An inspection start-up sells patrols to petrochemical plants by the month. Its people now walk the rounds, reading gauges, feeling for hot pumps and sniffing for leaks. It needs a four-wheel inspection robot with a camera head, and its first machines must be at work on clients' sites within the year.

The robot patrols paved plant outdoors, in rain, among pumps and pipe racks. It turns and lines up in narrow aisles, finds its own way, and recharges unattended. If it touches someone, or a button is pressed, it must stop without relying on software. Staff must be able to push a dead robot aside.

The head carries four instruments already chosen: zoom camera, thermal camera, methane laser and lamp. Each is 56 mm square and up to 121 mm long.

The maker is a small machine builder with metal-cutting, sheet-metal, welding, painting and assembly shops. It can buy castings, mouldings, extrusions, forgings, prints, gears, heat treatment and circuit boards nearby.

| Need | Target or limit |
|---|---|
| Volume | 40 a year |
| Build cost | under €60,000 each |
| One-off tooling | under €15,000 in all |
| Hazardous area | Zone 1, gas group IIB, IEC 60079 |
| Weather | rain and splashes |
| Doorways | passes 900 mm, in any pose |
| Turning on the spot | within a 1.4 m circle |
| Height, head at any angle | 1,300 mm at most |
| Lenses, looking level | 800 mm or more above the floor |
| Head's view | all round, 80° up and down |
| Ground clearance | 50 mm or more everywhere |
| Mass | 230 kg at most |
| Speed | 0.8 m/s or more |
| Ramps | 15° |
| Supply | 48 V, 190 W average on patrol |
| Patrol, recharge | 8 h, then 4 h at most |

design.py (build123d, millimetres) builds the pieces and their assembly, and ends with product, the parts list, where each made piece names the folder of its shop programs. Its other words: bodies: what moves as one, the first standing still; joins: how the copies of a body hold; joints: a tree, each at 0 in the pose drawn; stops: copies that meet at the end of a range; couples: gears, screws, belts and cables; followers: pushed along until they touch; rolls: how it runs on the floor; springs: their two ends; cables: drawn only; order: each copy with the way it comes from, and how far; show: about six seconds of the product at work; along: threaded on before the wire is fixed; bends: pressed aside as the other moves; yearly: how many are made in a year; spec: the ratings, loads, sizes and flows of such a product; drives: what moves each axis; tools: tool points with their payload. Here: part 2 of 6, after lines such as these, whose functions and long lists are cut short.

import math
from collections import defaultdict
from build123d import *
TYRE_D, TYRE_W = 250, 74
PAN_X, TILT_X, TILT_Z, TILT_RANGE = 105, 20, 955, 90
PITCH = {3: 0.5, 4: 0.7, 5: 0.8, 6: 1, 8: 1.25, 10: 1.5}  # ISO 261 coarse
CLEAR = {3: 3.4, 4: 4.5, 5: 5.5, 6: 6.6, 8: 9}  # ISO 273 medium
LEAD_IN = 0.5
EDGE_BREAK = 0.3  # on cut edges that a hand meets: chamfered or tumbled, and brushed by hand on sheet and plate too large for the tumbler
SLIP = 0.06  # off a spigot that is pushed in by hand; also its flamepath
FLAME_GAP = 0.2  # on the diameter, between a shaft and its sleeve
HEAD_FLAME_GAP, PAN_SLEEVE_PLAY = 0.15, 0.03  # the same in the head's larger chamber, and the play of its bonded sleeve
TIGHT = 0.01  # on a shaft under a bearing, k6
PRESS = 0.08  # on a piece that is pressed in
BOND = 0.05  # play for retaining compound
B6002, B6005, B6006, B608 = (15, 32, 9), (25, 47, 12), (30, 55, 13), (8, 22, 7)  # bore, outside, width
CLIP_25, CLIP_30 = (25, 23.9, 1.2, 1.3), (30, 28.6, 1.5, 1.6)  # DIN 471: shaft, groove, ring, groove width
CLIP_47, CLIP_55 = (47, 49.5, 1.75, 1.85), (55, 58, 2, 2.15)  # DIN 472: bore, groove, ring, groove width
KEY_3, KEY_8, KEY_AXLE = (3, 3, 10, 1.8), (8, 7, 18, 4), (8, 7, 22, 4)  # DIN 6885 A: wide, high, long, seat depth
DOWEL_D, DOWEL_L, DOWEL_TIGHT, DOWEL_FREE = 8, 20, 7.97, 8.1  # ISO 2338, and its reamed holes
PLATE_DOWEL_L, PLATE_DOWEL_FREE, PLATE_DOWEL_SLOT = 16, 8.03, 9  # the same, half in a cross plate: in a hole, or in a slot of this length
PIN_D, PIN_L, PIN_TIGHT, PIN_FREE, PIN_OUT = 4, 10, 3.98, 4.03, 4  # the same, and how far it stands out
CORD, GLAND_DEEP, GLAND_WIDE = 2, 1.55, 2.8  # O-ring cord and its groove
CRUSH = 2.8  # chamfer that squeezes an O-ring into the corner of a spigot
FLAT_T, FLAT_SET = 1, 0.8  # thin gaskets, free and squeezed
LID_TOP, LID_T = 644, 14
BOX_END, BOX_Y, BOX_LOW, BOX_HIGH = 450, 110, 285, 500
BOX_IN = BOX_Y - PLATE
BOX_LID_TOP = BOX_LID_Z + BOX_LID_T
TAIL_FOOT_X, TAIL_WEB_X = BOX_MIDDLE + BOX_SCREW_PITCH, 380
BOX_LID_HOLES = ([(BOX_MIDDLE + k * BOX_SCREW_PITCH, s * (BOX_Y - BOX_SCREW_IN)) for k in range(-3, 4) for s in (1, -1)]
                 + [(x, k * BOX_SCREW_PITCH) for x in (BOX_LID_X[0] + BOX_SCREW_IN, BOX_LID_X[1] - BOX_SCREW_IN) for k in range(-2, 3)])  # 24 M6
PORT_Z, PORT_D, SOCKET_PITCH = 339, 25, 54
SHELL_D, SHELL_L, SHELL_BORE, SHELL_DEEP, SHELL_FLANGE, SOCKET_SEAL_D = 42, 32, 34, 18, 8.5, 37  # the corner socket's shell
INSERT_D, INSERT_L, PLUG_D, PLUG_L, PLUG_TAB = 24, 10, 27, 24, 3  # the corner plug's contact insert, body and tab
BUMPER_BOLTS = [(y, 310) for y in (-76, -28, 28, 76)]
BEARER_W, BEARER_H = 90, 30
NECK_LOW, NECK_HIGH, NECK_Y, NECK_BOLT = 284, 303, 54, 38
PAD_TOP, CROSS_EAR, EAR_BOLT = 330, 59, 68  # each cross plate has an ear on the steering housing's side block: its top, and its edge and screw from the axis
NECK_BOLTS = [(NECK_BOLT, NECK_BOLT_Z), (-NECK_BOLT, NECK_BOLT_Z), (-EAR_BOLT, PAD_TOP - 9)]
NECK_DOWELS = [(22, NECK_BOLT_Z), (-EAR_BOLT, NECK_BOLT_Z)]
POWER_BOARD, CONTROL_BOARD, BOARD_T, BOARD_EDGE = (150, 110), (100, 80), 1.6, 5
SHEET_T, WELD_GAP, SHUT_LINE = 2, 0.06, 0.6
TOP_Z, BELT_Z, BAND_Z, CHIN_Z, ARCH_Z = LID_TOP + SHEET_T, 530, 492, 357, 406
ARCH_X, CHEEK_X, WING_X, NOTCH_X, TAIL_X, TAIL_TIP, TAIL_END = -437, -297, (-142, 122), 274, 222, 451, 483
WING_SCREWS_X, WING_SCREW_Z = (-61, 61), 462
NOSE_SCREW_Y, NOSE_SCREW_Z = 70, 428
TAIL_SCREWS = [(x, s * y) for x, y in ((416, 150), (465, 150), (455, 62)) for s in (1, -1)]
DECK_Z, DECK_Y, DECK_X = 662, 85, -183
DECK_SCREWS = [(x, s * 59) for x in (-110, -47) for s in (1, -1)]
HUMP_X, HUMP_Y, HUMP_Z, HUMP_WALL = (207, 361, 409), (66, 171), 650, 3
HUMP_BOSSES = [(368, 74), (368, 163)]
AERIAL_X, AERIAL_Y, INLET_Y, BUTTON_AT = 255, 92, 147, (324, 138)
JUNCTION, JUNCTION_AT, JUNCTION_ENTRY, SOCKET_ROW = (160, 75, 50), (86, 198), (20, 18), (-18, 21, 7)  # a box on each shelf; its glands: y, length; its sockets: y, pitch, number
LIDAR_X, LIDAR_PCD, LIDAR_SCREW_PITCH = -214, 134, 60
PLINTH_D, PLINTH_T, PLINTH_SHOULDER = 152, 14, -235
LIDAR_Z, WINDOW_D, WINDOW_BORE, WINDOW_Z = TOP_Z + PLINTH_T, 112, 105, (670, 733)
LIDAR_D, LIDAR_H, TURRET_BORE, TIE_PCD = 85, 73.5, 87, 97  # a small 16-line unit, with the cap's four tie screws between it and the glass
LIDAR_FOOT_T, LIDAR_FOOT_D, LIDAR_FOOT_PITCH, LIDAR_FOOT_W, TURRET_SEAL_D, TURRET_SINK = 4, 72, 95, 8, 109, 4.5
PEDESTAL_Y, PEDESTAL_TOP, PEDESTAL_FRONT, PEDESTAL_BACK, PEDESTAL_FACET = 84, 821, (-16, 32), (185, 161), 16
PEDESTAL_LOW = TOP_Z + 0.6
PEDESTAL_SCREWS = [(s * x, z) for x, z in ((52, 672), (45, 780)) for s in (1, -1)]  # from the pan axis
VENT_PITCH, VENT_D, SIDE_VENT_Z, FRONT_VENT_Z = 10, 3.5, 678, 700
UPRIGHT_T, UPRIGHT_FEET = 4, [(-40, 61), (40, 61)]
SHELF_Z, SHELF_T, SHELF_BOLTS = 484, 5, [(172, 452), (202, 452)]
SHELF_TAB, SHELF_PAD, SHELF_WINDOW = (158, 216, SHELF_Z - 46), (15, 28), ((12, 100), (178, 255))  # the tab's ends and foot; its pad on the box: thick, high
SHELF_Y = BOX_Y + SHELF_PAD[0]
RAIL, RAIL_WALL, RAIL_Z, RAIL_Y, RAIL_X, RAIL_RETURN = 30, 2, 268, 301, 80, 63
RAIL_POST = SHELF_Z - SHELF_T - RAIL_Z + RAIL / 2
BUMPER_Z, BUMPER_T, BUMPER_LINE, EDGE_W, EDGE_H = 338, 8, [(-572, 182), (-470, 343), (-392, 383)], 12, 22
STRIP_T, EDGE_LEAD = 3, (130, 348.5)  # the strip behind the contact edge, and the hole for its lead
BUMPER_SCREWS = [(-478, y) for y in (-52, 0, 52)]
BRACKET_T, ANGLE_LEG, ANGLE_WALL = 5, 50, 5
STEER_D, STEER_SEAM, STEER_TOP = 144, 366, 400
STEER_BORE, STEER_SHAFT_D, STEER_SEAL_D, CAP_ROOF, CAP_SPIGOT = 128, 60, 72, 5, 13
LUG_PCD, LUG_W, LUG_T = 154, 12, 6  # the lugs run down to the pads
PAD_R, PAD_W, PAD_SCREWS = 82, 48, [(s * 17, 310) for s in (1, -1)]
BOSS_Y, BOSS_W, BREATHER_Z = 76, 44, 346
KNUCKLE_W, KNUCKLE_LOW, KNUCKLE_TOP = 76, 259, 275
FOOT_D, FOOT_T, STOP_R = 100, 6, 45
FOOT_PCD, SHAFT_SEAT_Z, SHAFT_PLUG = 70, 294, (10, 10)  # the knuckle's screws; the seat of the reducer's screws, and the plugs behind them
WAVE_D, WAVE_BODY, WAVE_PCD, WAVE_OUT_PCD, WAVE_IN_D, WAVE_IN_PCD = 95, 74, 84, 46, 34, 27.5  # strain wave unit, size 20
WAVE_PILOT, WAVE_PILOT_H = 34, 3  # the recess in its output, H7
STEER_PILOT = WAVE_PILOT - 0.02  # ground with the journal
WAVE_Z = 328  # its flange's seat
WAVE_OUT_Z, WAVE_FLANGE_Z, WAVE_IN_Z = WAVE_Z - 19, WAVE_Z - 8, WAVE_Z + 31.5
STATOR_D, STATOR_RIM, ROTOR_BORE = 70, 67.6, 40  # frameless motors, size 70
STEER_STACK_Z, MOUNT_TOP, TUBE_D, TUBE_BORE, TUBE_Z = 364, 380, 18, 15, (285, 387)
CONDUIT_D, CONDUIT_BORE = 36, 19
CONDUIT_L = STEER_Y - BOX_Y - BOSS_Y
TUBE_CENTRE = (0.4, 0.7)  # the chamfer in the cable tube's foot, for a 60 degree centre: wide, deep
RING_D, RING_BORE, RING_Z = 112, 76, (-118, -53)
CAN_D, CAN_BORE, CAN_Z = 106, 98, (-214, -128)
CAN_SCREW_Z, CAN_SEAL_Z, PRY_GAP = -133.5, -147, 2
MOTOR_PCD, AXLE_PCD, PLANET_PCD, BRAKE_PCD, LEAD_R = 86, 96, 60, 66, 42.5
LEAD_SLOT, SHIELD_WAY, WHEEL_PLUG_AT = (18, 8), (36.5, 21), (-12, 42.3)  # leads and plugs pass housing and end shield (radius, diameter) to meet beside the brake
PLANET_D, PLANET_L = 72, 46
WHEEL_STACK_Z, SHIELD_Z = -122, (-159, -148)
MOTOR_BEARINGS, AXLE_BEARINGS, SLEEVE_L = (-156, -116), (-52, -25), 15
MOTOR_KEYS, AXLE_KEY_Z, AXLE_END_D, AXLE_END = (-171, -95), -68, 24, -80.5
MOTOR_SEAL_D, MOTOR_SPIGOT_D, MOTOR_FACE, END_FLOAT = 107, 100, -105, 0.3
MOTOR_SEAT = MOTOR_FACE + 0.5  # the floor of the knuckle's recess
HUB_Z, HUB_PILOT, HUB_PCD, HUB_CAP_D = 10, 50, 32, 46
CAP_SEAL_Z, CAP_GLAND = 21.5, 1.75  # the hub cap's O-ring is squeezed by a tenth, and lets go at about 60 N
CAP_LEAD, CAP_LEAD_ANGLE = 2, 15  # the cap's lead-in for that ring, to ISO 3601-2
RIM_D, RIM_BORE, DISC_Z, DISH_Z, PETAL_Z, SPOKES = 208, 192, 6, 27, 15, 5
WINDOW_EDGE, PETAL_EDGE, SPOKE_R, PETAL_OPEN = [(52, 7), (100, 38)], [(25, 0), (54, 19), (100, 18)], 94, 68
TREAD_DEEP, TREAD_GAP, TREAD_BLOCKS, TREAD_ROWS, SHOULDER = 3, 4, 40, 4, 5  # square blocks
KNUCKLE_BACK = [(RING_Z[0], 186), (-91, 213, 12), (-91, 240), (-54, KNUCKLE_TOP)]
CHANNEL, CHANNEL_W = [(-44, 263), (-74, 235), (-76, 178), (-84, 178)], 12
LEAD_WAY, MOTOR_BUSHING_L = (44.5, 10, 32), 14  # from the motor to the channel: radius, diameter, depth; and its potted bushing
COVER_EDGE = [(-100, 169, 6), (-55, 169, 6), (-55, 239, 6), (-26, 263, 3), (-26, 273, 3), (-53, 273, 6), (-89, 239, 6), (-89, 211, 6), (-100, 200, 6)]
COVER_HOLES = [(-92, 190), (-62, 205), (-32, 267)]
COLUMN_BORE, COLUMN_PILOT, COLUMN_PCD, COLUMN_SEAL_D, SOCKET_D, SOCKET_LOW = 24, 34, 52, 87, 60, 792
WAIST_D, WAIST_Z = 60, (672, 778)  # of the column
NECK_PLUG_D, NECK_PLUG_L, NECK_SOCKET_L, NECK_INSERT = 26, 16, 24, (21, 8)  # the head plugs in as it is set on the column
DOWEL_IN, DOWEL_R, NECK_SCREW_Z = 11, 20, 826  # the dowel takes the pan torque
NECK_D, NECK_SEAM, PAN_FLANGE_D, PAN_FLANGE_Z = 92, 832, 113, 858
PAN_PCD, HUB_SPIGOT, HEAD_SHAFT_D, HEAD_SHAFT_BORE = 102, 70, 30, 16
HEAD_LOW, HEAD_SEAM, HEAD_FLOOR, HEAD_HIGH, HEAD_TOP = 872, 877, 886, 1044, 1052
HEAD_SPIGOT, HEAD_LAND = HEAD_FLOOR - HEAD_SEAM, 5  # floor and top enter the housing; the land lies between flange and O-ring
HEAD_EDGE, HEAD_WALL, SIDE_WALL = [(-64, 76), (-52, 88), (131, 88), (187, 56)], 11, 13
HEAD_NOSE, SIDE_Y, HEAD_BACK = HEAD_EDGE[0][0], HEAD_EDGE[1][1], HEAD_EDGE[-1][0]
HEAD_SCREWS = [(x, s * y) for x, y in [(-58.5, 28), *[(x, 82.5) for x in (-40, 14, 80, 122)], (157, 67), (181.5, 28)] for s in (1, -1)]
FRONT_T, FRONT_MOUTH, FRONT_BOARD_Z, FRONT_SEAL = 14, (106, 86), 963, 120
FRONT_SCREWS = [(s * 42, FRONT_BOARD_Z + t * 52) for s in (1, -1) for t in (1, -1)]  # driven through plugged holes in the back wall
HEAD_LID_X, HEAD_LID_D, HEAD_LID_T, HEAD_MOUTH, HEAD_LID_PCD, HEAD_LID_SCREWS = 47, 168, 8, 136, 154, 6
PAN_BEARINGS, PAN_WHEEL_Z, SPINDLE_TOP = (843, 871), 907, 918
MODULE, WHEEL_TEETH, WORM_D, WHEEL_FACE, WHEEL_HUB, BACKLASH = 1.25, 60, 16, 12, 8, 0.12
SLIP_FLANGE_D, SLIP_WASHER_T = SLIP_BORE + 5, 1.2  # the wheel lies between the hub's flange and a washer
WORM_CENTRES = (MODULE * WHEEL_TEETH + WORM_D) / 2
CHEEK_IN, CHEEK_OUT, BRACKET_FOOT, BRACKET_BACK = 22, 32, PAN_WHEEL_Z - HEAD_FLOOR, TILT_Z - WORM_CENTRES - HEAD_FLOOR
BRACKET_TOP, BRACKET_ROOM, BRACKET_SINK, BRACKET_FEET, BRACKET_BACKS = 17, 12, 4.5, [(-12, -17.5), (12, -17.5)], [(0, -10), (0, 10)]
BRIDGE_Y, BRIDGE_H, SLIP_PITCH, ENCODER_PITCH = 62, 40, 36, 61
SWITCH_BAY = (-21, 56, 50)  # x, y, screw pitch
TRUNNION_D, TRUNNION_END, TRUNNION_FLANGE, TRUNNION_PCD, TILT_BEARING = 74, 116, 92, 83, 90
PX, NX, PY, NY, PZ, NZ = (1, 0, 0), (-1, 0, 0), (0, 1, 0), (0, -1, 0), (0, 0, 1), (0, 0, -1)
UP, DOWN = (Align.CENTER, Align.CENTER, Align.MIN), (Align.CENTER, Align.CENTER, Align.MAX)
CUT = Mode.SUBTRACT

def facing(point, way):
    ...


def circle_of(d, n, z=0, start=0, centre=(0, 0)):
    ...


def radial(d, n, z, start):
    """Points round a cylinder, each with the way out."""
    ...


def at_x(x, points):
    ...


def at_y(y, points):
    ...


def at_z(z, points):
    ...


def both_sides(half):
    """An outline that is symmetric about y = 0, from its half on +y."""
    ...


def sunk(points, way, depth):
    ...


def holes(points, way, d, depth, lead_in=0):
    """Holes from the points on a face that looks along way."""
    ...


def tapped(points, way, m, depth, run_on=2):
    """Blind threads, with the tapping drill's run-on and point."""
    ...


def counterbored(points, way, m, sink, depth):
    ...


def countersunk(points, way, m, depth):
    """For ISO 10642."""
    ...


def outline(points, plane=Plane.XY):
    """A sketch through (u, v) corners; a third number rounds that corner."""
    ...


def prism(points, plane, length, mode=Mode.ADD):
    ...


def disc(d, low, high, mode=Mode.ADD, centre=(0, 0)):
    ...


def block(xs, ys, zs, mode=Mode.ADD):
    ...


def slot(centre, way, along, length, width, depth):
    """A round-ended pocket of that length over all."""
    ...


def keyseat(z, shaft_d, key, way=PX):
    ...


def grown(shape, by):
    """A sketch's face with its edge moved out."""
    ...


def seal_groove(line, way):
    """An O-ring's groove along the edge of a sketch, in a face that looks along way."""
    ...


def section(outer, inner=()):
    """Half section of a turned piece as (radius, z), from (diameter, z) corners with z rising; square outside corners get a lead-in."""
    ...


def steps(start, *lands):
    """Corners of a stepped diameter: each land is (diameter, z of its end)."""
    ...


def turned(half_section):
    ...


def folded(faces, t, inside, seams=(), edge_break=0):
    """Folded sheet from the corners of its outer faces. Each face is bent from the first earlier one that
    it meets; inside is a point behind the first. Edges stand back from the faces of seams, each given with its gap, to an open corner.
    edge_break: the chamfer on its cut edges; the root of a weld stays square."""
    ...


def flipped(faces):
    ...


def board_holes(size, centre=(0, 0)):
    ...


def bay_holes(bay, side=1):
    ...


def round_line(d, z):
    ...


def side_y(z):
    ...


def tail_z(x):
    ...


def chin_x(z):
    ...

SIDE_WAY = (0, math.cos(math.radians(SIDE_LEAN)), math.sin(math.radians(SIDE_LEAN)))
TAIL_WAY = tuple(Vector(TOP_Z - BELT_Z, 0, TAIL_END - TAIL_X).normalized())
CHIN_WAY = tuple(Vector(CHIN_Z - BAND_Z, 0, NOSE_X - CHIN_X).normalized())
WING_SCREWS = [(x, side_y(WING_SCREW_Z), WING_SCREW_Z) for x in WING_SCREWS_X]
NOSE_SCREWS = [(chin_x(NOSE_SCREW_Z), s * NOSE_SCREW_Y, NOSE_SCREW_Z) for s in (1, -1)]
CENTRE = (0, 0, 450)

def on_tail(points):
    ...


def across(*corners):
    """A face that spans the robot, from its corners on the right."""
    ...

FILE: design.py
def make_tail_bracket():
    web, under = TAIL_WEB_X, lambda x, y: (x, y, tail_z(x) - SHEET_T / TAIL_WAY[2])
    foot, y = BOX_LID_TOP + BRACKET_T, BOX_Y + 5
    with BuildPart() as bracket:
        add(folded([across((web, y, foot), under(web, y)), across(under(web, 162), under(TAIL_END - 8, 162)),
                    across((TAIL_FOOT_X - 14, y, foot), (web, y, foot))], BRACKET_T, (BOX_END, 0, foot)))
        holes(sunk(on_tail(TAIL_SCREWS), TAIL_WAY, SHEET_T), TAIL_WAY, 4, BRACKET_T)
        holes(at_z(foot, [p for p in BOX_LID_HOLES if p[0] == TAIL_FOOT_X]), PZ, CLEAR[6], BRACKET_T)
    return bracket.part


def make_nose_bracket():
    low, behind = BUMPER_Z + BUMPER_T, lambda y, z: (chin_x(z) - SHEET_T / CHIN_WAY[0], y, z)
    with BuildPart() as bracket:
        add(folded([across(behind(88, low), (-BOX_END - 12, 88, low)), across(behind(88, low), behind(88, NOSE_SCREW_Z + 14))], BRACKET_T, CENTRE))
        holes(sunk(NOSE_SCREWS, CHIN_WAY, SHEET_T), CHIN_WAY, 5, BRACKET_T)
        holes(at_z(low + BRACKET_T, BUMPER_SCREWS), PZ, CLEAR[6], BRACKET_T)
    return bracket.part


def make_right_rear_housing():
    front, crest, end = HUMP_X
    inner, outer = HUMP_Y
    with BuildPart() as hump:
        prism([(front, TOP_Z), (TAIL_X, TOP_Z), (end, tail_z(end)), (crest, HUMP_Z), (front, HUMP_Z)], Plane.XZ.offset(-outer), outer - inner)
        room = [(TAIL_X, HUMP_Z - HUMP_WALL), (TAIL_X, tail_z(end)), (end - 3.5, tail_z(end)), (crest - 1.8, HUMP_Z - HUMP_WALL)]
        prism(room, Plane.XZ.offset(HUMP_WALL - outer), outer - inner - 2 * HUMP_WALL, CUT)
        with Locations(*[facing(p, TAIL_WAY) for p in on_tail(HUMP_BOSSES)]):
            Cylinder(6, 14, align=UP)
            Cylinder(2, 9, align=UP, mode=CUT)  # for a heat-set insert
        slot((AERIAL_X, (AERIAL_Y + INLET_Y) / 2, HUMP_Z), PZ, PY, INLET_Y - AERIAL_Y + 28, 28, HUMP_WALL)
        holes(at_z(HUMP_Z, [BUTTON_AT]), PZ, 22.5, HUMP_WALL)  # 22 mm panel hole, IEC 60947-5-1
        way = Vector(HUMP_Z - tail_z(end), 0, end - crest).normalized()
        for y in (93, 143):
            slot((crest + (end - crest) * 2 / 3, y, HUMP_Z + (tail_z(end) - HUMP_Z) * 2 / 3), way, way.cross(Vector(PY)), 14, 9, 2 * HUMP_WALL)
    return hump.part


def make_left_rear_housing():
    with BuildPart() as hump:
        add(make_right_rear_housing())
        mirror(about=Plane.XZ, mode=Mode.REPLACE)
    return hump.part


def pedestal_x(ends, z):
    return ends[0] + (ends[1] - ends[0]) * (z - PEDESTAL_LOW) / (PEDESTAL_TOP - PEDESTAL_LOW)


PEDESTAL_WAY = tuple(Vector(PEDESTAL_LOW - PEDESTAL_TOP, 0, PEDESTAL_FRONT[1] - PEDESTAL_FRONT[0]).normalized())


def pedestal_faces():
    levels = (PEDESTAL_LOW, PEDESTAL_TOP)
    front = [(x, PEDESTAL_Y - PEDESTAL_FACET, z) for x, z in zip(PEDESTAL_FRONT, levels)]
    side = [(x + PEDESTAL_FACET, PEDESTAL_Y, z) for x, z in zip(PEDESTAL_FRONT, levels)]
    back = [(x, PEDESTAL_Y, z) for x, z in zip(PEDESTAL_BACK, levels)]
    facet, wall = front + side[::-1], side + back[::-1]
    return [across(*front), facet, *flipped([facet]), wall, *flipped([wall])], [across(*back), across(front[1], side[1], back[1])]


def vent(centre, way):
    """Nineteen holes in a hexagon."""
    plane = Plane(centre, x_dir=Vector(PZ).cross(Vector(way)), z_dir=way)
    grid = [(i + j / 2, j * math.sqrt(0.75)) for i in range(-2, 3) for j in range(-2, 3) if abs(i + j) < 3]
    holes([plane.from_local_coords((u * VENT_PITCH, v * VENT_PITCH)) for u, v in grid], way, VENT_D, SHEET_T)


def make_pedestal_shell():
    shell, back = pedestal_faces()
    with BuildPart() as pedestal:
        add(folded(shell, SHEET_T, (PAN_X, 0, 700), [(face, WELD_GAP) for face in back]))
        vent((pedestal_x(PEDESTAL_FRONT, FRONT_VENT_Z), 0, FRONT_VENT_Z), PEDESTAL_WAY)
        for s in (1, -1):
            vent((PAN_X, s * PEDESTAL_Y, SIDE_VENT_Z), (0, s, 0))
            holes([(PAN_X + x, s * PEDESTAL_Y, z) for x, z in PEDESTAL_SCREWS], (0, s, 0), CLEAR[4], SHEET_T)
    return pedestal.part


def make_pedestal_back():
    shell, back = pedestal_faces()
    with BuildPart() as pedestal:
        add(folded(back, SHEET_T, (PAN_X, 0, 700), [(face, WELD_GAP) for face in shell]))
        holes([(PAN_X, 0, PEDESTAL_TOP)], PZ, NECK_D + 2, SHEET_T)
    return pedestal.part


def make_pedestal_upright():
    """Stands about the pan axis, inside the pedestal's side."""
    y = PEDESTAL_Y - SHEET_T
    with BuildPart() as upright:
        add(folded([[(-64, y, LID_TOP), (64, y, LID_TOP), (54, y, 792), (-54, y, 792)], [(-64, y, LID_TOP), (64, y, LID_TOP), (64, 52, LID_TOP), (-64, 52, LID_TOP)]],
                   UPRIGHT_T, (0, 0, 700)))
        holes(at_y(y, PEDESTAL_SCREWS), PY, 4, UPRIGHT_T)
        holes([(0, y, SIDE_VENT_Z + 4)], PY, 34, UPRIGHT_T)
        holes(at_z(LID_TOP + UPRIGHT_T, UPRIGHT_FEET), PZ, CLEAR[5], UPRIGHT_T)
    return upright.part


def make_deck():
    end = pedestal_x(PEDESTAL_FRONT, DECK_Z - SHEET_T) - 1
    corner = (end + PEDESTAL_FACET - 4, DECK_Y, DECK_Z)
    skirt = [(DECK_X, DECK_Y, DECK_Z), corner, (corner[0], DECK_Y, TOP_Z), (DECK_X, DECK_Y, TOP_Z)]
    with BuildPart() as deck:
        add(folded([across(skirt[0], corner, (corner[0], DECK_Y - 5, DECK_Z), (end, PEDESTAL_Y - PEDESTAL_FACET, DECK_Z)), skirt, *flipped([skirt])], SHEET_T, CENTRE))
        holes([(LIDAR_X, 0, DECK_Z)], PZ, PLINTH_D + 1, SHEET_T)
        holes(at_z(DECK_Z, DECK_SCREWS), PZ, CLEAR[4], SHEET_T)
    return deck.part


def make_lidar_plinth():
    """The floor of the lidar's flameproof chamber. The flamepath is the 19 of flange outside the O-ring; the lead leaves by a line bushing."""
    with BuildPart() as plinth:
        disc(PLINTH_D, 0, PLINTH_T)
        prism(both_sides([(PLINTH_SHOULDER - LIDAR_X, DECK_Y, 3), (DECK_X - 0.5 - LIDAR_X, DECK_Y, 1)]), Plane.XY, PLINTH_T)
        seal_groove(round_line(TURRET_SEAL_D, PLINTH_T), PZ)
        holes([(0, 0, PLINTH_T)], PZ, 20, PLINTH_T)  # M20 x 1.5
        holes(circle_of(LIDAR_PCD, 4, PLINTH_T, 45), PZ, CLEAR[4], PLINTH_T)
        counterbored(circle_of(LIDAR_PCD, 4), NZ, 4, TURRET_SINK, PLINTH_T)
        tapped(circle_of(LIDAR_FOOT_PITCH, 2, PLINTH_T), PZ, 3, 7)
    return plinth.part


def make_lidar_foot():
    with BuildPart() as foot:
        with BuildSketch():
            Circle(LIDAR_FOOT_D / 2)
            SlotCenterToCenter(LIDAR_FOOT_PITCH, LIDAR_FOOT_W)
            Circle(14, mode=CUT)
        extrude(amount=LIDAR_FOOT_T)
        countersunk(circle_of(LIDAR_SCREW_PITCH, 2, 0, 90), NZ, 4, LIDAR_FOOT_T)
        holes(circle_of(LIDAR_FOOT_PITCH, 2, LIDAR_FOOT_T), PZ, CLEAR[3], LIDAR_FOOT_T)
    return foot.part


LIDAR_BASE = section([(150, LIDAR_Z), (150, 670), (146, 672), (120, 672), (120, 679)], steps(LIDAR_Z, (TURRET_BORE, WINDOW_Z[0]), (WINDOW_D + 0.3, 679)))
LIDAR_CAP = section([(120, 726), (120, 744), (116, 746)], steps(726, (WINDOW_D + 0.3, WINDOW_Z[1]), (TURRET_BORE, 740), (0, 746)))
FOOT_NOTCHES = [((s * TURRET_BORE / 2, 0, WINDOW_Z[0]), PX, LIDAR_FOOT_PITCH - TURRET_BORE + LIDAR_FOOT_W + 1, LIDAR_FOOT_W + 1) for s in (1, -1)]  # mouth, direction, length, width


def make_lidar_base():
    """Four tie screws inside the chamber draw the cap onto the window and this base, so that the cement only seals. The three lift off the lidar as one."""
    with BuildPart() as base:
        turned(LIDAR_BASE)
        counterbored(circle_of(LIDAR_PCD, 4, 672, 45), PZ, 4, TURRET_SINK, 672 - LIDAR_Z)
        counterbored(circle_of(TIE_PCD, 4, LIDAR_Z, 45), NZ, 4, TURRET_SINK, WINDOW_Z[0] - LIDAR_Z)
        tapped(circle_of(LIDAR_PCD, 4, LIDAR_Z), NZ, 4, 7.6)
        for mouth, *sizes in FOOT_NOTCHES:
            slot(mouth, PZ, *sizes, WINDOW_Z[0] - LIDAR_Z)
    return base.part


def make_lidar_cap():
    with BuildPart() as cap:
        turned(LIDAR_CAP)
        tapped(circle_of(TIE_PCD, 4, WINDOW_Z[1], 45), NZ, 4, 7.6)
    return cap.part


# ================================================================ bumper and side rails
def behind_strip():
    """The bumper's line, set back by the strip."""
    line = [Vector(BUMPER_LINE[0][0], 0)] + [Vector(p) for p in BUMPER_LINE]
    ways = [(b - a).normalized().rotate(Axis.Z, -90) for a, b in zip(line, line[1:])]
    corners = [p + (a + b) * (STRIP_T + WELD_GAP) / (1 + a.dot(b)) for p, a, b in zip(line[1:], ways, ways[1:] + ways[-1:])]
    return [(p.X, p.Y, STRIP_T + 1) for p in corners[:-1]] + [(corners[-1].X, corners[-1].Y)]


def make_bumper_plate():
    with BuildPart() as plate:
        prism(both_sides(behind_strip() + [(-384, 366, 3), (-BOX_END - 2, 330, 10)]), Plane.XY, BUMPER_T)
        holes(at_z(BUMPER_T, BUMPER_SCREWS), PZ, CLEAR[6], BUMPER_T)
    return plate.part


def make_bumper_strip(edge_break=EDGE_BREAK):
    """Welded round the plate's edge, it backs the contact edge over its whole height."""
    low, high = [BUMPER_Z + (BUMPER_T + s * EDGE_H) / 2 for s in (-1, 1)]
    wings = [[(*a, low), (*b, low), (*b, high), (*a, high)] for a, b in zip(BUMPER_LINE, BUMPER_LINE[1:])]
    with BuildPart() as strip:
        add(folded([across((*BUMPER_LINE[0], low), (*BUMPER_LINE[0], high)), *wings, *flipped(wings)], STRIP_T, CENTRE, edge_break=edge_break))
        holes(at_x(BUMPER_LINE[0][0], [EDGE_LEAD]), NX, 4.5, STRIP_T)
    return strip.part


def make_bumper_angle():
    """Drawn with one leg level and the other rising from its heel; it is fitted the other way up."""
    leg, wall = ANGLE_LEG, ANGLE_WALL
    with BuildPart() as angle:
        prism([(0, 0), (leg, 0), (leg, wall), (wall, wall), (wall, leg), (0, leg)], Plane.XZ.offset(-BOX_IN), 2 * BOX_IN)
        holes([(wall, y, BUMPER_Z - z) for y, z in BUMPER_BOLTS], PX, CLEAR[6], wall)
        holes([(-x - BOX_END, y, 0) for x, y in BUMPER_SCREWS], NZ, 6, wall)
    return angle.part


def make_side_shelf():
    """Hangs on the two boxes beside the drum, and holds a rail, a side cover and a junction box."""
    behind = lambda x, z: (x, side_y(z) - SHEET_T / SIDE_WAY[1], z)
    (near, far, low), (xs, ys) = SHELF_TAB, SHELF_WINDOW
    half = at_z(SHELF_Z, [(75, 160), (125, SHELF_Y + 12), (near, SHELF_Y + 12), (near, SHELF_Y), (far, SHELF_Y)]) + [behind(165, SHELF_Z)]
    other = lambda face: [(-x, y, z) for x, y, z in reversed(face)]
    tab = [half[3], half[4], (far, SHELF_Y, low), (near, SHELF_Y, low)]
    lip = [behind(85, SHELF_Z), behind(85, WING_SCREW_Z - 12)]
    with BuildPart() as shelf:
        add(folded([half + other(half), lip + other(lip), tab, other(tab)], SHELF_T, (0, 200, 0)))
        holes(sunk(WING_SCREWS, SIDE_WAY, SHEET_T), SIDE_WAY, 5, SHELF_T)
        holes([(s * x, SHELF_Y + SHELF_T, z) for x, z in SHELF_BOLTS for s in (1, -1)], PY, CLEAR[5], SHELF_T)
        holes([(2 * k * JUNCTION_AT[0], JUNCTION_AT[1], SHELF_Z) for k in (-1, 0, 1)], PZ, 5, SHELF_T)
        for s in (1, -1):
            prism([(s * xs[i], ys[j], 10) for i, j in ((0, 0), (1, 0), (1, 1), (0, 1))], Plane.XY.offset(SHELF_Z - SHELF_T), SHELF_T, CUT)
    return shelf.part


def rail_tube(low, high, mitres=(0, 0)):
    """Square tube along x."""
    with BuildSketch(Plane.YZ.offset(low - RAIL)) as wall:
        RectangleRounded(RAIL, RAIL, 3)
        RectangleRounded(RAIL - 2 * RAIL_WALL, RAIL - 2 * RAIL_WALL, 1, mode=CUT)
    extrude(wall.sketch, amount=high - low + 2 * RAIL)
    a, b = [RAIL * math.tan(math.radians(m)) for m in mitres]
    prism([(low - a, -RAIL), (high - b, -RAIL), (high + b, RAIL), (low + a, RAIL)], Plane.XY.offset(-RAIL), 2 * RAIL, Mode.INTERSECT)


def make_rail_bar():
    with BuildPart() as bar:
        rail_tube(-RAIL_X, RAIL_X, (-22.5, 22.5))
    return bar.part


def make_rail_return():
    with BuildPart() as bar:
        rail_tube(0, RAIL_RETURN, (-22.5, 0))
    return bar.part


def make_rail_post():
    with BuildPart() as post:
        rail_tube(0, RAIL_POST)
    return post.part


# ================================================================ steering
LUGS = circle_of(LUG_PCD, 4, 0, 45)
WAVE_BOLTS = circle_of(WAVE_OUT_PCD, 8, 0, 22.5)
KNUCKLE_BOLTS = [circle_of(FOOT_PCD, 1, 0, angle)[0] for angle in (-30, 30, 60, 120, 150, 210)]
STEER_PIN, KNUCKLE_PIN, STEER_PLUG_ANGLE = (WAVE_OUT_PCD / 2, 0), circle_of(FOOT_PCD, 1, 0, -45)[0][:2], -45
SPIGOT_Z = STEER_SEAM - CAP_SPIGOT
CAP_GROOVE_Z, CONDUIT_END = SPIGOT_Z + 2, SHELL_L - SHELL_DEEP + 1
CONDUIT_SEAL_Z = SHELL_L - 6
STEER_HOUSING = section(steps(NECK_LOW, (178, STEER_SEAM)), steps(NECK_LOW, (STEER_SEAL_D, 306), (WAVE_BODY, WAVE_FLANGE_Z), (STEER_BORE, STEER_SEAM)))
STEER_CAP = section(steps(SPIGOT_Z, (STEER_BORE - SLIP, CAP_GROOVE_Z), (STEER_BORE - 2 * GLAND_DEEP, CAP_GROOVE_Z + GLAND_WIDE), (STEER_BORE - SLIP, STEER_SEAM),
                          (LUG_PCD + LUG_W + 2, STEER_SEAM + LUG_T), (STEER_D, STEER_TOP - 5)) + [(STEER_D - 10, STEER_TOP)], steps(SPIGOT_Z, (120, STEER_TOP - CAP_ROOF), (0, STEER_TOP)))
STEER_SHAFT = section(steps(KNUCKLE_TOP - 3, (26 - SLIP, KNUCKLE_TOP), (FOOT_D, KNUCKLE_TOP + FOOT_T), (STEER_SHAFT_D, WAVE_OUT_Z), (STEER_PILOT, WAVE_OUT_Z + WAVE_PILOT_H - 0.5)),
                      steps(KNUCKLE_TOP - 3, (16, TUBE_Z[0]), (TUBE_D + BOND, WAVE_OUT_Z - 2), (28, WAVE_OUT_Z + WAVE_PILOT_H - 0.5)))
FLAME_SLEEVE = section(steps(0, (STEER_SEAL_D + PRESS, 13), (WAVE_BODY - 0.2, 16.9)), steps(0, (STEER_SHAFT_D + FLAME_GAP, SLEEVE_L), (63, 16.9)))
MOTOR_MOUNT = section(steps(WAVE_Z, (WAVE_D, MOUNT_TOP)), steps(WAVE_Z, (WAVE_BODY + BOND, WAVE_Z + 26.5), (STATOR_RIM, STEER_STACK_Z), (STATOR_D + BOND, MOUNT_TOP)))
ROTOR_HUB = section(steps(WAVE_IN_Z - 4.5, (44, STEER_STACK_Z - 2), (ROTOR_BORE - BOND, STEER_STACK_Z + 12)),
                    steps(WAVE_IN_Z - 4.5, (WAVE_IN_D + BOND, WAVE_IN_Z), (21, WAVE_IN_Z + 4), (WAVE_IN_D + 1, STEER_STACK_Z + 12)))

CABLE_TUBE = section([(TUBE_D - 2 * EDGE_BREAK, TUBE_Z[0]), *steps(TUBE_Z[0] + EDGE_BREAK, (TUBE_D, TUBE_Z[1] - EDGE_BREAK)), (TUBE_D - 2 * EDGE_BREAK, TUBE_Z[1])],
                     [(TUBE_BORE + 2 * TUBE_CENTRE[0], TUBE_Z[0])] + steps(TUBE_Z[0] + TUBE_CENTRE[1], (TUBE_BORE, TUBE_Z[1])))
CONDUIT = section(steps(CONDUIT_END, (SHELL_BORE - FLAME_GAP, CONDUIT_SEAL_Z), (SHELL_BORE - 2 * GLAND_DEEP, CONDUIT_SEAL_Z + GLAND_WIDE), (SHELL_BORE - FLAME_GAP, SHELL_L + 1),
                        (CONDUIT_D, CONDUIT_L), (PORT_D + PRESS, CONDUIT_L + 10)), steps(CONDUIT_END, (PLUG_D, CONDUIT_END + PLUG_L), (CONDUIT_BORE, CONDUIT_L + 10)))
PADS = [Plane(point, x_dir=Vector(PZ).cross(Vector(way)), z_dir=way) for point, way in radial(2 * PAD_R, 4, 0, 45) if point[1] > 0]


def lugged(z, pads=False, lugs=True, boss=0):
    """The steering housing's round outline, with what stands out from it. boss: the width of its side block."""
    with BuildSketch(Plane.XY.offset(z)) as shape:
        Circle(STEER_D / 2)
        if lugs:
            with PolarLocations(LUG_PCD / 2 - LUG_W, 4, 45):
                SlotCenterToCenter(2 * LUG_W, LUG_W)
        if pads:
            with PolarLocations(PAD_R - 15, 2, 45, 180):
                RectangleRounded(30, PAD_W, 3)
        if boss:
            with Locations((0, 15 - BOSS_Y)):
                RectangleRounded(boss, 30, 2)
        fillet([v for v in shape.vertices() if abs(math.hypot(v.X, v.Y) - STEER_D / 2) < 0.01 and abs(v.Y) > 1], 5.5)
    return shape.sketch


def make_steering_housing():
    with BuildPart() as housing:
        turned(STEER_HOUSING)
        with BuildPart(mode=Mode.INTERSECT):
            half = [(BEARER_W / 2, -BOSS_Y, 2), (BEARER_W / 2, NECK_Y - 6), (BEARER_W / 2 - 6, NECK_Y)]
            prism(half + [(-x, *rest) for x, *rest in reversed(half)], Plane.XY.offset(NECK_LOW), NECK_HIGH - NECK_LOW)
            extrude(lugged(NECK_HIGH, pads=True, lugs=False, boss=BEARER_W), amount=PAD_TOP - NECK_HIGH)
            extrude(lugged(PAD_TOP, boss=BOSS_W), amount=STEER_SEAM - PAD_TOP)
        tapped(at_z(STEER_SEAM, LUGS), PZ, 4, 12)
        tapped(circle_of(WAVE_PCD, 12, WAVE_FLANGE_Z), PZ, 3, 8.5)
        holes([(0, -BOSS_Y, PORT_Z)], NY, PORT_D, 16)
        holes([(0, STOP_R, NECK_LOW)], NZ, DOWEL_TIGHT, 12)
        for s in (1, -1):
            tapped(at_x(s * BEARER_W / 2, NECK_BOLTS), (s, 0, 0), 8, 15)
            holes(at_x(s * BEARER_W / 2, NECK_DOWELS), (s, 0, 0), DOWEL_TIGHT, PLATE_DOWEL_L / 2 + 1)
            holes([(s * STEER_D / 2, 0, BREATHER_Z)], (s, 0, 0), 12, 10)
        for pad in PADS:
            tapped([tuple(pad.from_local_coords(p)) for p in PAD_SCREWS], pad.z_dir, 3, 7)
    return housing.part


def make_pad_cover():
    """The rating plate on each pad of the steering housing."""
    with BuildPart() as plate:
        prism([(s * (PAD_W / 2 - 2), z, 2) for s, z in ((1, NECK_HIGH + 1), (1, PAD_TOP - 1), (-1, PAD_TOP - 1), (-1, NECK_HIGH + 1))], Plane.XY, SHEET_T)
        holes(at_z(SHEET_T, PAD_SCREWS), PZ, CLEAR[3], SHEET_T)
    return plate.part


def make_steering_cap():
    with BuildPart() as cap:
        turned(STEER_CAP)
        extrude(lugged(SPIGOT_Z), amount=STEER_TOP - SPIGOT_Z, mode=Mode.INTERSECT)
        holes(at_z(STEER_SEAM + LUG_T, LUGS), PZ, CLEAR[4], LUG_T)
    return cap.part


def make_steering_shaft():
    """The ends of the cut in its foot meet the stop pin just past a quarter turn each way. A pilot and a dowel at each end centre and clock it.
    The reducer's screws lie inside the flameproof chamber, each behind a threaded plug; the knuckle's screws stay in the foot, outside it."""
    with BuildPart() as shaft:
        turned(STEER_SHAFT)
        with BuildSketch(Plane.XY.offset(KNUCKLE_TOP)) as free:
            with Locations((0, -DOWEL_D / 2 - 0.8)):
                Rectangle(FOOT_D + 20, FOOT_D, align=(Align.CENTER, Align.MIN))
            Circle(STOP_R - DOWEL_D / 2 - 1, mode=CUT)
            fillet([v for v in free.vertices() if abs(v.X) < STOP_R], 3.5)
        extrude(amount=FOOT_T, mode=CUT)
        m, length = SHAFT_PLUG
        for d, depth in ((CLEAR[4], WAVE_OUT_Z - KNUCKLE_TOP), (m - PITCH[m], SHAFT_SEAT_Z - KNUCKLE_TOP), (m, length + 2.5)):
            holes(at_z(KNUCKLE_TOP, WAVE_BOLTS), NZ, d, depth)
        holes(at_z(KNUCKLE_TOP, KNUCKLE_BOLTS), NZ, 5, FOOT_T)
        holes(at_z(KNUCKLE_TOP, [KNUCKLE_PIN]), NZ, PIN_TIGHT, FOOT_T)
        holes(at_z(WAVE_OUT_Z, [STEER_PIN]), PZ, PIN_TIGHT, PIN_L - PIN_OUT + 1)
    return shaft.part


def make_flameproof_sleeve():
    with BuildPart() as sleeve:
        turned(FLAME_SLEEVE)
    return sleeve.part


def make_motor_mount():
    with BuildPart() as mount:
        turned(MOTOR_MOUNT)
        counterbored(circle_of(WAVE_PCD, 12, MOUNT_TOP), PZ, 3, 22, MOUNT_TOP - WAVE_Z)
        tapped(circle_of(WAVE_PCD, 2, MOUNT_TOP, 15) + circle_of(WAVE_PCD, 1, MOUNT_TOP, STEER_PLUG_ANGLE), PZ, 3, 7.5)
    return mount.part


def make_rotor_hub():
    with BuildPart() as hub:
        turned(ROTOR_HUB)
        holes(circle_of(WAVE_IN_PCD, 3, WAVE_IN_Z + 4), PZ, CLEAR[3], 4)
    return hub.part


def make_cable_tube():
    """It carries the steering encoder's ring, and stands square on its faced foot in the steering shaft."""
    with BuildPart() as tube:
        turned(CABLE_TUBE)
    return tube.part


def make_conduit():
    """The notch in its mouth takes the plug's tab; the press tool sets it upright."""
    with BuildPart() as conduit:
        turned(CONDUIT)
        block((PLUG_D / 2 - 2, SHELL_BORE), (-2, 2), (CONDUIT_END, CONDUIT_END + PLUG_TAB), CUT)
    return conduit.part


def on_ring(y, points):
    """Points of the wheel drive's section on a face of the knuckle's ring."""
    return [(x, y, TYRE_D / 2 - v) for x, v, _ in points]


def make_knuckle():
    """Reaches from the steering shaft over the tyre; its ring is the middle of the wheel drive.
    Its channel is a cable duct outside both flameproof chambers, shut off from each by a potted bushing."""
    (inner, outer), axis, x = RING_Z, TYRE_D / 2, KNUCKLE_W / 2
    with BuildPart() as knuckle:
        with BuildSketch(Plane.XZ.offset(-x)) as front:
            with Locations((0, axis)):
                Circle(RING_D / 2)
                Rectangle(KNUCKLE_W, KNUCKLE_TOP - axis, align=(Align.CENTER, Align.MIN))
            fillet([v for v in front.vertices() if axis + 1 < v.Y < KNUCKLE_LOW], 10.5)
        extrude(amount=x - inner)
        prism([(inner, 0), *KNUCKLE_BACK, (x, KNUCKLE_TOP), (x, KNUCKLE_LOW), (-32, KNUCKLE_LOW, 11), (outer, 238, 11), (outer, 0)], Plane.YZ.offset(-RING_D), 2 * RING_D, Mode.INTERSECT)
        for s in (1, -1):
            prism([(s * x, x - 14), (s * x, x), (s * (x - 14), x)], Plane.XY.offset(KNUCKLE_LOW), KNUCKLE_TOP - KNUCKLE_LOW, CUT)
        holes([(0, inner, axis)], NY, RING_BORE, outer - inner)
        holes([(0, inner, axis)], NY, MOTOR_SPIGOT_D, MOTOR_SEAT - inner, LEAD_IN)
        holes([(0, outer, axis)], PY, RING_BORE, CRUSH, CRUSH)
        tapped(on_ring(MOTOR_SEAT, circle_of(MOTOR_PCD, 4, 0, 45)), NY, 5, 12)
        tapped(on_ring(outer, circle_of(AXLE_PCD, 4, 0, 45)), PY, 6, 15)
        holes([(0, 0, KNUCKLE_TOP)], PZ, 26, 3.5, LEAD_IN)
        holes(at_z(KNUCKLE_TOP, KNUCKLE_BOLTS), PZ, CLEAR[5], KNUCKLE_TOP - KNUCKLE_LOW)
        holes(at_z(KNUCKLE_TOP, [KNUCKLE_PIN]), PZ, PIN_FREE, PIN_OUT + 2)
        slot((0, -20, KNUCKLE_TOP), PZ, PY, 56, 10.5, 13)  # the cable's way: along the top, down the side, out at the motor
        for a, b in zip(CHANNEL, CHANNEL[1:]):
            run = Vector(0, b[0] - a[0], b[1] - a[1])
            slot(Vector(x, *a) + run / 2, PX, run, run.length + CHANNEL_W, CHANNEL_W, x + 5)
        holes([(0, MOTOR_SEAT, axis + LEAD_WAY[0])], NY, *LEAD_WAY[1:])
        tapped(at_x(x, COVER_HOLES), PX, 3, 7.5)
    return knuckle.part


def over_channel(t):
    prism(COVER_EDGE, Plane.YZ, t)
    holes(at_x(t, COVER_HOLES), PX, CLEAR[3], t)


def make_knuckle_cover():
    with BuildPart() as cover_plate:
        over_channel(SHEET_T)
    return cover_plate.part


def make_knuckle_gasket():
    with BuildPart() as gasket:
        over_channel(FLAT_T)
    return gasket.part


# ================================================================ wheel drive
def shaft_sleeve(bearing, relief, gap=FLAME_GAP, play=BOND):
    """A flameproof sleeve that also spaces the outer rings of two bearings."""
    return section(steps(0, (bearing[1] - play, SLEEVE_L)), steps(0, (relief, 0.5), (bearing[0] + gap, SLEEVE_L - 0.5), (relief, SLEEVE_L)))


PLANET_Z, AXLE_PILOT, AXLE_CLIP = RING_Z[1] - 5, HUB_PILOT - 0.1, AXLE_BEARINGS[1] + B6005[2]
AXLE_HOUSING = section(steps(PLANET_Z - 12, (RING_BORE - SLIP, RING_Z[1]), (126, -41), (72, -3.5)),
                       steps(PLANET_Z - 12, (PLANET_D + 0.2, PLANET_Z), (PLANET_D - 20, RING_Z[1] - 2), (42, AXLE_BEARINGS[0]), (B6005[1], AXLE_CLIP), (CLIP_47[1], AXLE_CLIP + CLIP_47[3]), (B6005[1], -3.5)))
AXLE_SLEEVE = shaft_sleeve(B6005, 41)
AXLE = section(steps(AXLE_END, (AXLE_END_D, -55.4), (B6005[0] + TIGHT, AXLE_BEARINGS[0] - CLIP_25[3]), (CLIP_25[1], AXLE_BEARINGS[0]), (B6005[0] + TIGHT, AXLE_CLIP), (30, -3), (AXLE_PILOT, HUB_Z)))
MOTOR_HOUSING = section(steps(SHIELD_Z[1], (CAN_BORE - SLIP, CAN_Z[1]), (CAN_D - 4, CAN_Z[1] + PRY_GAP), (RING_D, RING_Z[0] - GLAND_DEEP), (MOTOR_SEAL_D, RING_Z[0]), (MOTOR_SPIGOT_D - SLIP, MOTOR_FACE)),
                        steps(SHIELD_Z[1], (STATOR_D + BOND, WHEEL_STACK_Z), (STATOR_RIM, MOTOR_BEARINGS[1]), (B6002[1], MOTOR_BEARINGS[1] + B6002[2]), (27, MOTOR_FACE)))
END_SHIELD = section(steps(SHIELD_Z[0], (CAN_BORE - 1, SHIELD_Z[1]), (STATOR_D, SHIELD_Z[1] + 2)), steps(SHIELD_Z[0], (27, MOTOR_BEARINGS[0] - END_FLOAT), (B6002[1], SHIELD_Z[1] + 2)))
MOTOR_SHAFT = section(steps(-206, (10, MOTOR_BEARINGS[0] - 1), (B6002[0] + TIGHT, MOTOR_BEARINGS[0] + B6002[2]), (19, WHEEL_STACK_Z - 20), (ROTOR_BORE - BOND, WHEEL_STACK_Z + 2),
                            (44, WHEEL_STACK_Z + 4), (19, MOTOR_BEARINGS[1]), (B6002[0] + TIGHT, MOTOR_BEARINGS[1] + B6002[2] + 1), (10, -86)))
DRIVE_CAN = section([(CAN_D - 6, CAN_Z[0])] + steps(CAN_Z[0] + 3, (CAN_D, CAN_Z[0] + 10), (CAN_D - 2.4, CAN_Z[0] + 12), (CAN_D, CAN_Z[1])),
                    steps(CAN_Z[0], (0, CAN_Z[0] + 4), (CAN_BORE, CAN_SEAL_Z), (CAN_BORE + 2 * GLAND_DEEP, CAN_SEAL_Z + GLAND_WIDE), (CAN_BORE, CAN_Z[1])))  # the ring stops short of the screw holes
WHEEL = section(steps(-TYRE_W / 2, (RIM_D, TYRE_W / 2)), steps(-TYRE_W / 2, (RIM_BORE, DISC_Z), (HUB_PILOT, HUB_Z), (14, HUB_Z + 8), (HUB_CAP_D, CAP_SEAL_Z),
                                                              (HUB_CAP_D + 2 * CAP_GLAND, CAP_SEAL_Z + GLAND_WIDE), (HUB_CAP_D, DISH_Z)) + [(54, DISH_Z), (104, TYRE_W / 2)])
CAP_SKIRT = HUB_CAP_D - 0.1
CAP_TIP = CAP_SKIRT - 2 * CAP_LEAD * math.tan(math.radians(CAP_LEAD_ANGLE))
HUB_CAP = section([(CAP_TIP, HUB_Z + 8)] + steps(HUB_Z + 8 + CAP_LEAD, (CAP_SKIRT, DISH_Z + 1.5), (HUB_CAP_D + 6, DISH_Z + 3)),
                  steps(HUB_Z + 8, (HUB_CAP_D - 3, DISH_Z + 1), (0, DISH_Z + 3)))  # pulled off by its lip


def can_screws(d):
    return radial(d, 3, CAN_SCREW_Z, 90)


def make_axle_housing():
    with BuildPart() as housing:
        turned(AXLE_HOUSING)
        holes(circle_of(AXLE_PCD, 4, -41, 45), PZ, CLEAR[6], 12)
        tapped(circle_of(PLANET_PCD, 4, PLANET_Z), NZ, 5, 10)
    return housing.part


def make_axle():
    with BuildPart() as axle:
        turned(AXLE)
        for way in (PX, NX):
            keyseat(AXLE_KEY_Z, AXLE_END_D, KEY_AXLE, way)
        tapped(circle_of(HUB_PCD, 6, HUB_Z), PZ, 6, 7.5)
    return axle.part


def make_axle_sleeve():
    with BuildPart() as sleeve:
        turned(AXLE_SLEEVE)
    return sleeve.part


def make_motor_housing():
    with BuildPart() as housing:
        turned(MOTOR_HOUSING)
        holes(circle_of(MOTOR_PCD, 4, SHIELD_Z[1], 45), NZ, CLEAR[5], MOTOR_FACE - SHIELD_Z[1])
        slot((0, -LEAD_R, MOTOR_FACE), PZ, PX, *LEAD_SLOT, MOTOR_FACE - SHIELD_Z[1])
        for point, way in can_screws(CAN_BORE):
            tapped([point], way, 4, 8)
    return housing.part


def make_end_shield():
    with BuildPart() as shield:
        turned(END_SHIELD)
        holes(circle_of(MOTOR_PCD, 4, SHIELD_Z[0], 45), NZ, CLEAR[5], 11)
        holes([(0, -SHIELD_WAY[0], SHIELD_Z[0])], NZ, SHIELD_WAY[1], 13)
        tapped(at_z(SHIELD_Z[0], [WHEEL_PLUG_AT]), NZ, 3, 7)
        tapped(circle_of(BRAKE_PCD, 3, SHIELD_Z[0], 90), NZ, 4, 8)
    return shield.part


def make_motor_shaft():
    with BuildPart() as shaft:
        turned(MOTOR_SHAFT)
        for z in MOTOR_KEYS:
            keyseat(z, 10, KEY_3)
    return shaft.part


def make_drive_can():
    with BuildPart() as can:
        turned(DRIVE_CAN)
        for point, way in can_screws(CAN_D):
            holes([point], way, CLEAR[4], 5)
    return can.part


def spoke_gaps(edge, start, z, inner=0):
    with BuildSketch(Plane.XY.offset(z)) as gaps:
        with PolarLocations(0, SPOKES, start):
            Polygon(*both_sides(edge)[::-1], align=None)
        Circle(SPOKE_R, mode=Mode.INTERSECT)
        if inner:
            Circle(inner, mode=CUT)
        fillet(gaps.vertices(), 5.2)
    return gaps.sketch


def make_wheel():
    """Five forked spokes: a window in each fork, and a petal between two forks that opens near the rim."""
    with BuildPart() as wheel:
        turned(WHEEL)
        extrude(spoke_gaps(WINDOW_EDGE, 0, DISC_Z), amount=TYRE_W, mode=CUT)
        extrude(spoke_gaps(PETAL_EDGE, 180 / SPOKES, PETAL_Z), amount=TYRE_W, mode=CUT)
        extrude(spoke_gaps(PETAL_EDGE, 180 / SPOKES, DISC_Z, PETAL_OPEN), amount=PETAL_Z - DISC_Z, mode=CUT)
        holes(circle_of(HUB_PCD, 6, HUB_Z + 8), PZ, CLEAR[6], 8)
    return wheel.part


def make_hub_cap():
    with BuildPart() as cap:
        turned(HUB_CAP)
    return cap.part


def make_tyre():
    """Solid rubber, vulcanised onto the wheel: four staggered rows of blocks."""
    r, seat, w, row = TYRE_D / 2, RIM_D / 2, TYRE_W / 2, TYRE_W / TREAD_ROWS
    tread = [p for k in range(1, TREAD_ROWS) for z in [k * row - w] for p in ((r, z - TREAD_GAP / 2), (r - TREAD_DEEP, z - 1), (r - TREAD_DEEP, z + 1), (r, z + TREAD_GAP / 2))]
    with BuildPart() as tyre:
        turned([(seat, LEAD_IN - w), (seat - LEAD_IN, -w), (r - SHOULDER, -w), (r, SHOULDER - w), *tread, (r, w - SHOULDER), (r - SHOULDER, w), (seat - LEAD_IN, w), (seat, w - LEAD_IN)])
        for k in range(TREAD_ROWS):
            with BuildSketch(Plane.XY.offset(k * row - w)):
                with PolarLocations(r, TREAD_BLOCKS, k % 2 * 180 / TREAD_BLOCKS):
                    Polygon((0.5 - TREAD_DEEP, 0.6), (0.5 - TREAD_DEEP, -0.6), (1, -TREAD_GAP * 0.65), (1, TREAD_GAP * 0.65), align=None)
            extrude(amount=row, mode=CUT)
    return tyre.part


# ================================================================ pan axis: a fixed spindle on the column, the head turns round it
PAN_TOP, PAN_CLIP_Z, SOCKET_SEAL_Z, SPINDLE_D = PAN_BEARINGS[1] + B6006[2], PAN_WHEEL_Z + WHEEL_FACE / 2 + SLIP_WASHER_T, SOCKET_LOW + 4, HEAD_SHAFT_D - 0.04
COLUMN = section(steps(LID_TOP - 5, (COLUMN_PILOT, LID_TOP), (COLUMN_SEAL_D, LID_TOP + GLAND_DEEP), (NECK_D, NECK_SEAM)),
                 steps(LID_TOP - 5, (COLUMN_BORE, SOCKET_LOW - NECK_SOCKET_L), (NECK_PLUG_D, SOCKET_LOW), (SOCKET_D, SOCKET_SEAL_Z), (SOCKET_D + 2 * GLAND_DEEP, SOCKET_SEAL_Z + GLAND_WIDE), (SOCKET_D, NECK_SEAM)))
PAN_SPINDLE = section(steps(SOCKET_LOW, (SOCKET_D - SLIP, NECK_SEAM), (35, PAN_BEARINGS[0]), (HEAD_SHAFT_D + TIGHT, PAN_TOP - 3), (SPINDLE_D, PAN_TOP), (CLIP_30[1], PAN_TOP + CLIP_30[3]),
                            (SPINDLE_D, PAN_CLIP_Z), (CLIP_30[1], PAN_CLIP_Z + CLIP_30[3]), (SPINDLE_D, SPINDLE_TOP)), steps(SOCKET_LOW, (NECK_PLUG_D, SOCKET_LOW + NECK_PLUG_L), (HEAD_SHAFT_BORE, SPINDLE_TOP)))
PAN_HUB = section(steps(NECK_SEAM + 1, (NECK_D, PAN_FLANGE_Z), (PAN_FLANGE_D, HEAD_LOW), (HUB_SPIGOT - SLIP, HEAD_FLOOR)),
                  steps(NECK_SEAM + 1, (B6006[1], PAN_BEARINGS[0] - CLIP_55[3]), (CLIP_55[1], PAN_BEARINGS[0]), (B6006[1], PAN_TOP), (49, HEAD_FLOOR)))
PAN_SLEEVE = shaft_sleeve(B6006, 48, TIGHT + HEAD_FLAME_GAP, PAN_SLEEVE_PLAY)
PAN_WORM = Plane((PAN_X + WORM_CENTRES, 0, PAN_WHEEL_Z), x_dir=PY, z_dir=PZ).location  # x along the worm, y to its wheel, z to its motor
TILT_WORM = Plane((TILT_X, 0, TILT_Z - WORM_CENTRES), x_dir=NX, z_dir=PY).location
BRACKET_SCREWS = [tuple((frame * Pos(p)).position) for frame, points in ((PAN_WORM, at_z(-BRACKET_FOOT, BRACKET_FEET)), (TILT_WORM, at_y(-BRACKET_BACK, BRACKET_BACKS))) for p in points]
BRIDGE_POSTS = [(PAN_X - 14, s * BRIDGE_Y) for s in (1, -1)]


def make_column():
    with BuildPart() as column:
        turned(COLUMN)
        revolve(outline([(d / 2, z) for d, z in steps(WAIST_Z[0], (WAIST_D, WAIST_Z[1])) + steps(WAIST_Z[1], (NECK_D + 2, WAIST_Z[0]))], Plane.XZ), Axis.Z, mode=CUT)
        tapped(circle_of(COLUMN_PCD, 4, LID_TOP, 45), NZ, 8, 18)
        holes([(0, DOWEL_R, SOCKET_LOW)], PZ, DOWEL_FREE, DOWEL_L - DOWEL_IN + 2)
        for point, way in radial(NECK_D, 4, NECK_SCREW_Z, 45):
            countersunk([point], way, 4, (NECK_D - SOCKET_D) / 2 + 1)
    return column.part


def make_pan_spindle():
    with BuildPart() as spindle:
        turned(PAN_SPINDLE)
        for point, way in radial(SOCKET_D, 4, NECK_SCREW_Z, 45):
            tapped([point], way, 4, 10.5)
        holes([(0, DOWEL_R, SOCKET_LOW)], NZ, DOWEL_TIGHT, DOWEL_IN + 1)
        keyseat(PAN_WHEEL_Z - WHEEL_HUB / 2, HEAD_SHAFT_D, KEY_8)
    return spindle.part


def make_pan_hub():
    with BuildPart() as hub:
        turned(PAN_HUB)
        holes(circle_of(PAN_PCD, 6, HEAD_LOW, 30), PZ, CLEAR[5], HEAD_LOW - PAN_FLANGE_Z)
        tapped(circle_of(ENCODER_PITCH, 2, HEAD_FLOOR, 90), PZ, 3, 7.5)
    return hub.part


def head_plan(z):
    (x0, y0), (x1, y1), *rest = HEAD_EDGE
    return outline(both_sides([(x0, y0), (x1, y1, 6), *[(x, y, 8) for x, y in rest]]), Plane.XY.offset(z))


def head_room(z, by=0):
    room = [(HEAD_NOSE + HEAD_WALL, 66, 11), (HEAD_NOSE + 22, SIDE_Y - SIDE_WALL, 11), (130, SIDE_Y - SIDE_WALL, 11), (HEAD_BACK - HEAD_WALL, 51, 11)]
    shape = outline(both_sides(room), Plane.XY.offset(z))
    return grown(shape, by) if by else shape


def head_spigot(z, way):
    """From the flange at z into the housing, upward (1) or downward (-1); the O-ring lies near its end."""
    for length, by in ((HEAD_LAND, SLIP), (GLAND_WIDE, GLAND_DEEP), (HEAD_SPIGOT - HEAD_LAND - GLAND_WIDE, SLIP)):
        extrude(head_room(z, -by), amount=length, dir=(0, 0, way))
        z += way * length


def make_pan_sleeve():
    with BuildPart() as sleeve:
        turned(PAN_SLEEVE)
    return sleeve.part


def make_head_floor():
    with BuildPart() as floor:
        extrude(head_plan(HEAD_LOW), amount=HEAD_SEAM - HEAD_LOW, dir=PZ)
        head_spigot(HEAD_SEAM, 1)
        holes([(PAN_X, 0, HEAD_LOW)], NZ, HUB_SPIGOT, HEAD_FLOOR - HEAD_LOW, CRUSH)
        tapped(circle_of(PAN_PCD, 6, HEAD_LOW, 30, (PAN_X, 0)), NZ, 5, 8.5)
        holes(at_z(HEAD_LOW, HEAD_SCREWS), NZ, CLEAR[4], HEAD_SEAM - HEAD_LOW)
        tapped(BRACKET_SCREWS, PZ, 5, 8.3)
        tapped(at_z(HEAD_FLOOR, BRIDGE_POSTS + bay_holes(SWITCH_BAY, -1)), PZ, 4, 8)
    return floor.part


def front_frame(x, width, height, radius):
    with BuildSketch(Plane.YZ.offset(x)) as frame:
        with Locations((0, FRONT_BOARD_Z)):
            RectangleRounded(width, height, radius)
    return frame.sketch


def front_seal_line(x):
    return front_frame(x, FRONT_SEAL, FRONT_SEAL, 12)


def make_head_housing():
    with BuildPart() as housing:
        extrude(head_plan(HEAD_SEAM), amount=HEAD_HIGH - HEAD_SEAM, dir=PZ)
        extrude(head_room(HEAD_SEAM), amount=HEAD_HIGH - HEAD_SEAM, dir=PZ, mode=CUT)
        chamfer([edge for face in housing.faces().filter_by(Plane.XY) for edge in face.inner_wires()[0].edges()], 0.8)
        tapped(at_z(HEAD_SEAM, HEAD_SCREWS), NZ, 4, 12.5)
        tapped(at_z(HEAD_HIGH, HEAD_SCREWS), PZ, 4, 10)
        for s in (1, -1):
            holes([(TILT_X, s * SIDE_Y, TILT_Z)], (0, s, 0), HUB_SPIGOT, SIDE_WALL, 1)
            tapped([(TILT_X + u, s * SIDE_Y, TILT_Z + v) for u, v, _ in circle_of(TRUNNION_PCD, 4, 0, 45)], (0, s, 0), 4, 7.1)
        extrude(front_frame(HEAD_NOSE, *FRONT_MOUTH, 8), amount=HEAD_WALL + 1, mode=CUT)
        holes(at_x(HEAD_NOSE, FRONT_SCREWS), NX, CLEAR[4], HEAD_WALL)
        holes(at_x(HEAD_BACK, FRONT_SCREWS), PX, 8, HEAD_WALL)
    return housing.part


def head_lid_screws(z, centre=(0, 0)):
    return circle_of(HEAD_LID_PCD, HEAD_LID_SCREWS, z, 0, centre)


def make_head_top():
    with BuildPart() as top:
        extrude(head_plan(HEAD_HIGH), amount=HEAD_TOP - HEAD_HIGH, dir=PZ)
        chamfer(top.faces().sort_by(Axis.Z)[-1].edges(), 1)
        head_spigot(HEAD_HIGH, -1)
        holes([(HEAD_LID_X, 0, HEAD_TOP)], PZ, HEAD_MOUTH, HEAD_TOP - HEAD_HIGH + HEAD_SPIGOT, 1)
        counterbored(at_z(HEAD_TOP, HEAD_SCREWS), PZ, 4, 4.2, HEAD_TOP - HEAD_HIGH)
        tapped(head_lid_screws(HEAD_TOP, (HEAD_LID_X, 0)), PZ, 4, 9.5)
    return top.part


LID_SEAL_Z = -14
HEAD_LID = section(steps(LID_SEAL_Z - 2, (HEAD_MOUTH - SLIP, LID_SEAL_Z), (HEAD_MOUTH - 2 * GLAND_DEEP, LID_SEAL_Z + GLAND_WIDE), (HEAD_MOUTH - SLIP, 0), (HEAD_LID_D - 5, PRY_GAP), (HEAD_LID_D, HEAD_LID_T - 1.5))
                   + [(HEAD_LID_D - 3, HEAD_LID_T)], steps(LID_SEAL_Z - 2, (HEAD_MOUTH - 10, 2), (0, HEAD_LID_T)))


def make_head_lid():
    """The rebate under its rim takes a lever."""
    with BuildPart() as lid:
        turned(HEAD_LID)
        countersunk(head_lid_screws(HEAD_LID_T), PZ, 4, HEAD_LID_T)
    return lid.part


def make_head_front():
    """Its back is relieved before the floor and the top, so that it seats on the housing alone."""
    back, half = HEAD_NOSE, HEAD_EDGE[0][1]
    with BuildPart() as front:
        prism([(s * half, z, 6) for s, z in ((1, HEAD_LOW), (1, HEAD_TOP), (-1, HEAD_TOP), (-1, HEAD_LOW))], Plane.YZ.offset(back - FRONT_T), FRONT_T)
        fillet(front.faces().sort_by(Axis.X)[0].edges(), 3)
        for ends in ((HEAD_LOW, HEAD_SEAM + 1), (HEAD_HIGH - 1, HEAD_TOP)):
            block((back - 0.5, back), (-half, half), ends, CUT)
        seal_groove(front_seal_line(back), PX)
        tapped(at_x(back, FRONT_SCREWS), PX, 4, 8.2)
        tapped(at_x(back, board_holes(CONTROL_BOARD, (0, FRONT_BOARD_Z))), PX, 3, 7)
    return front.part
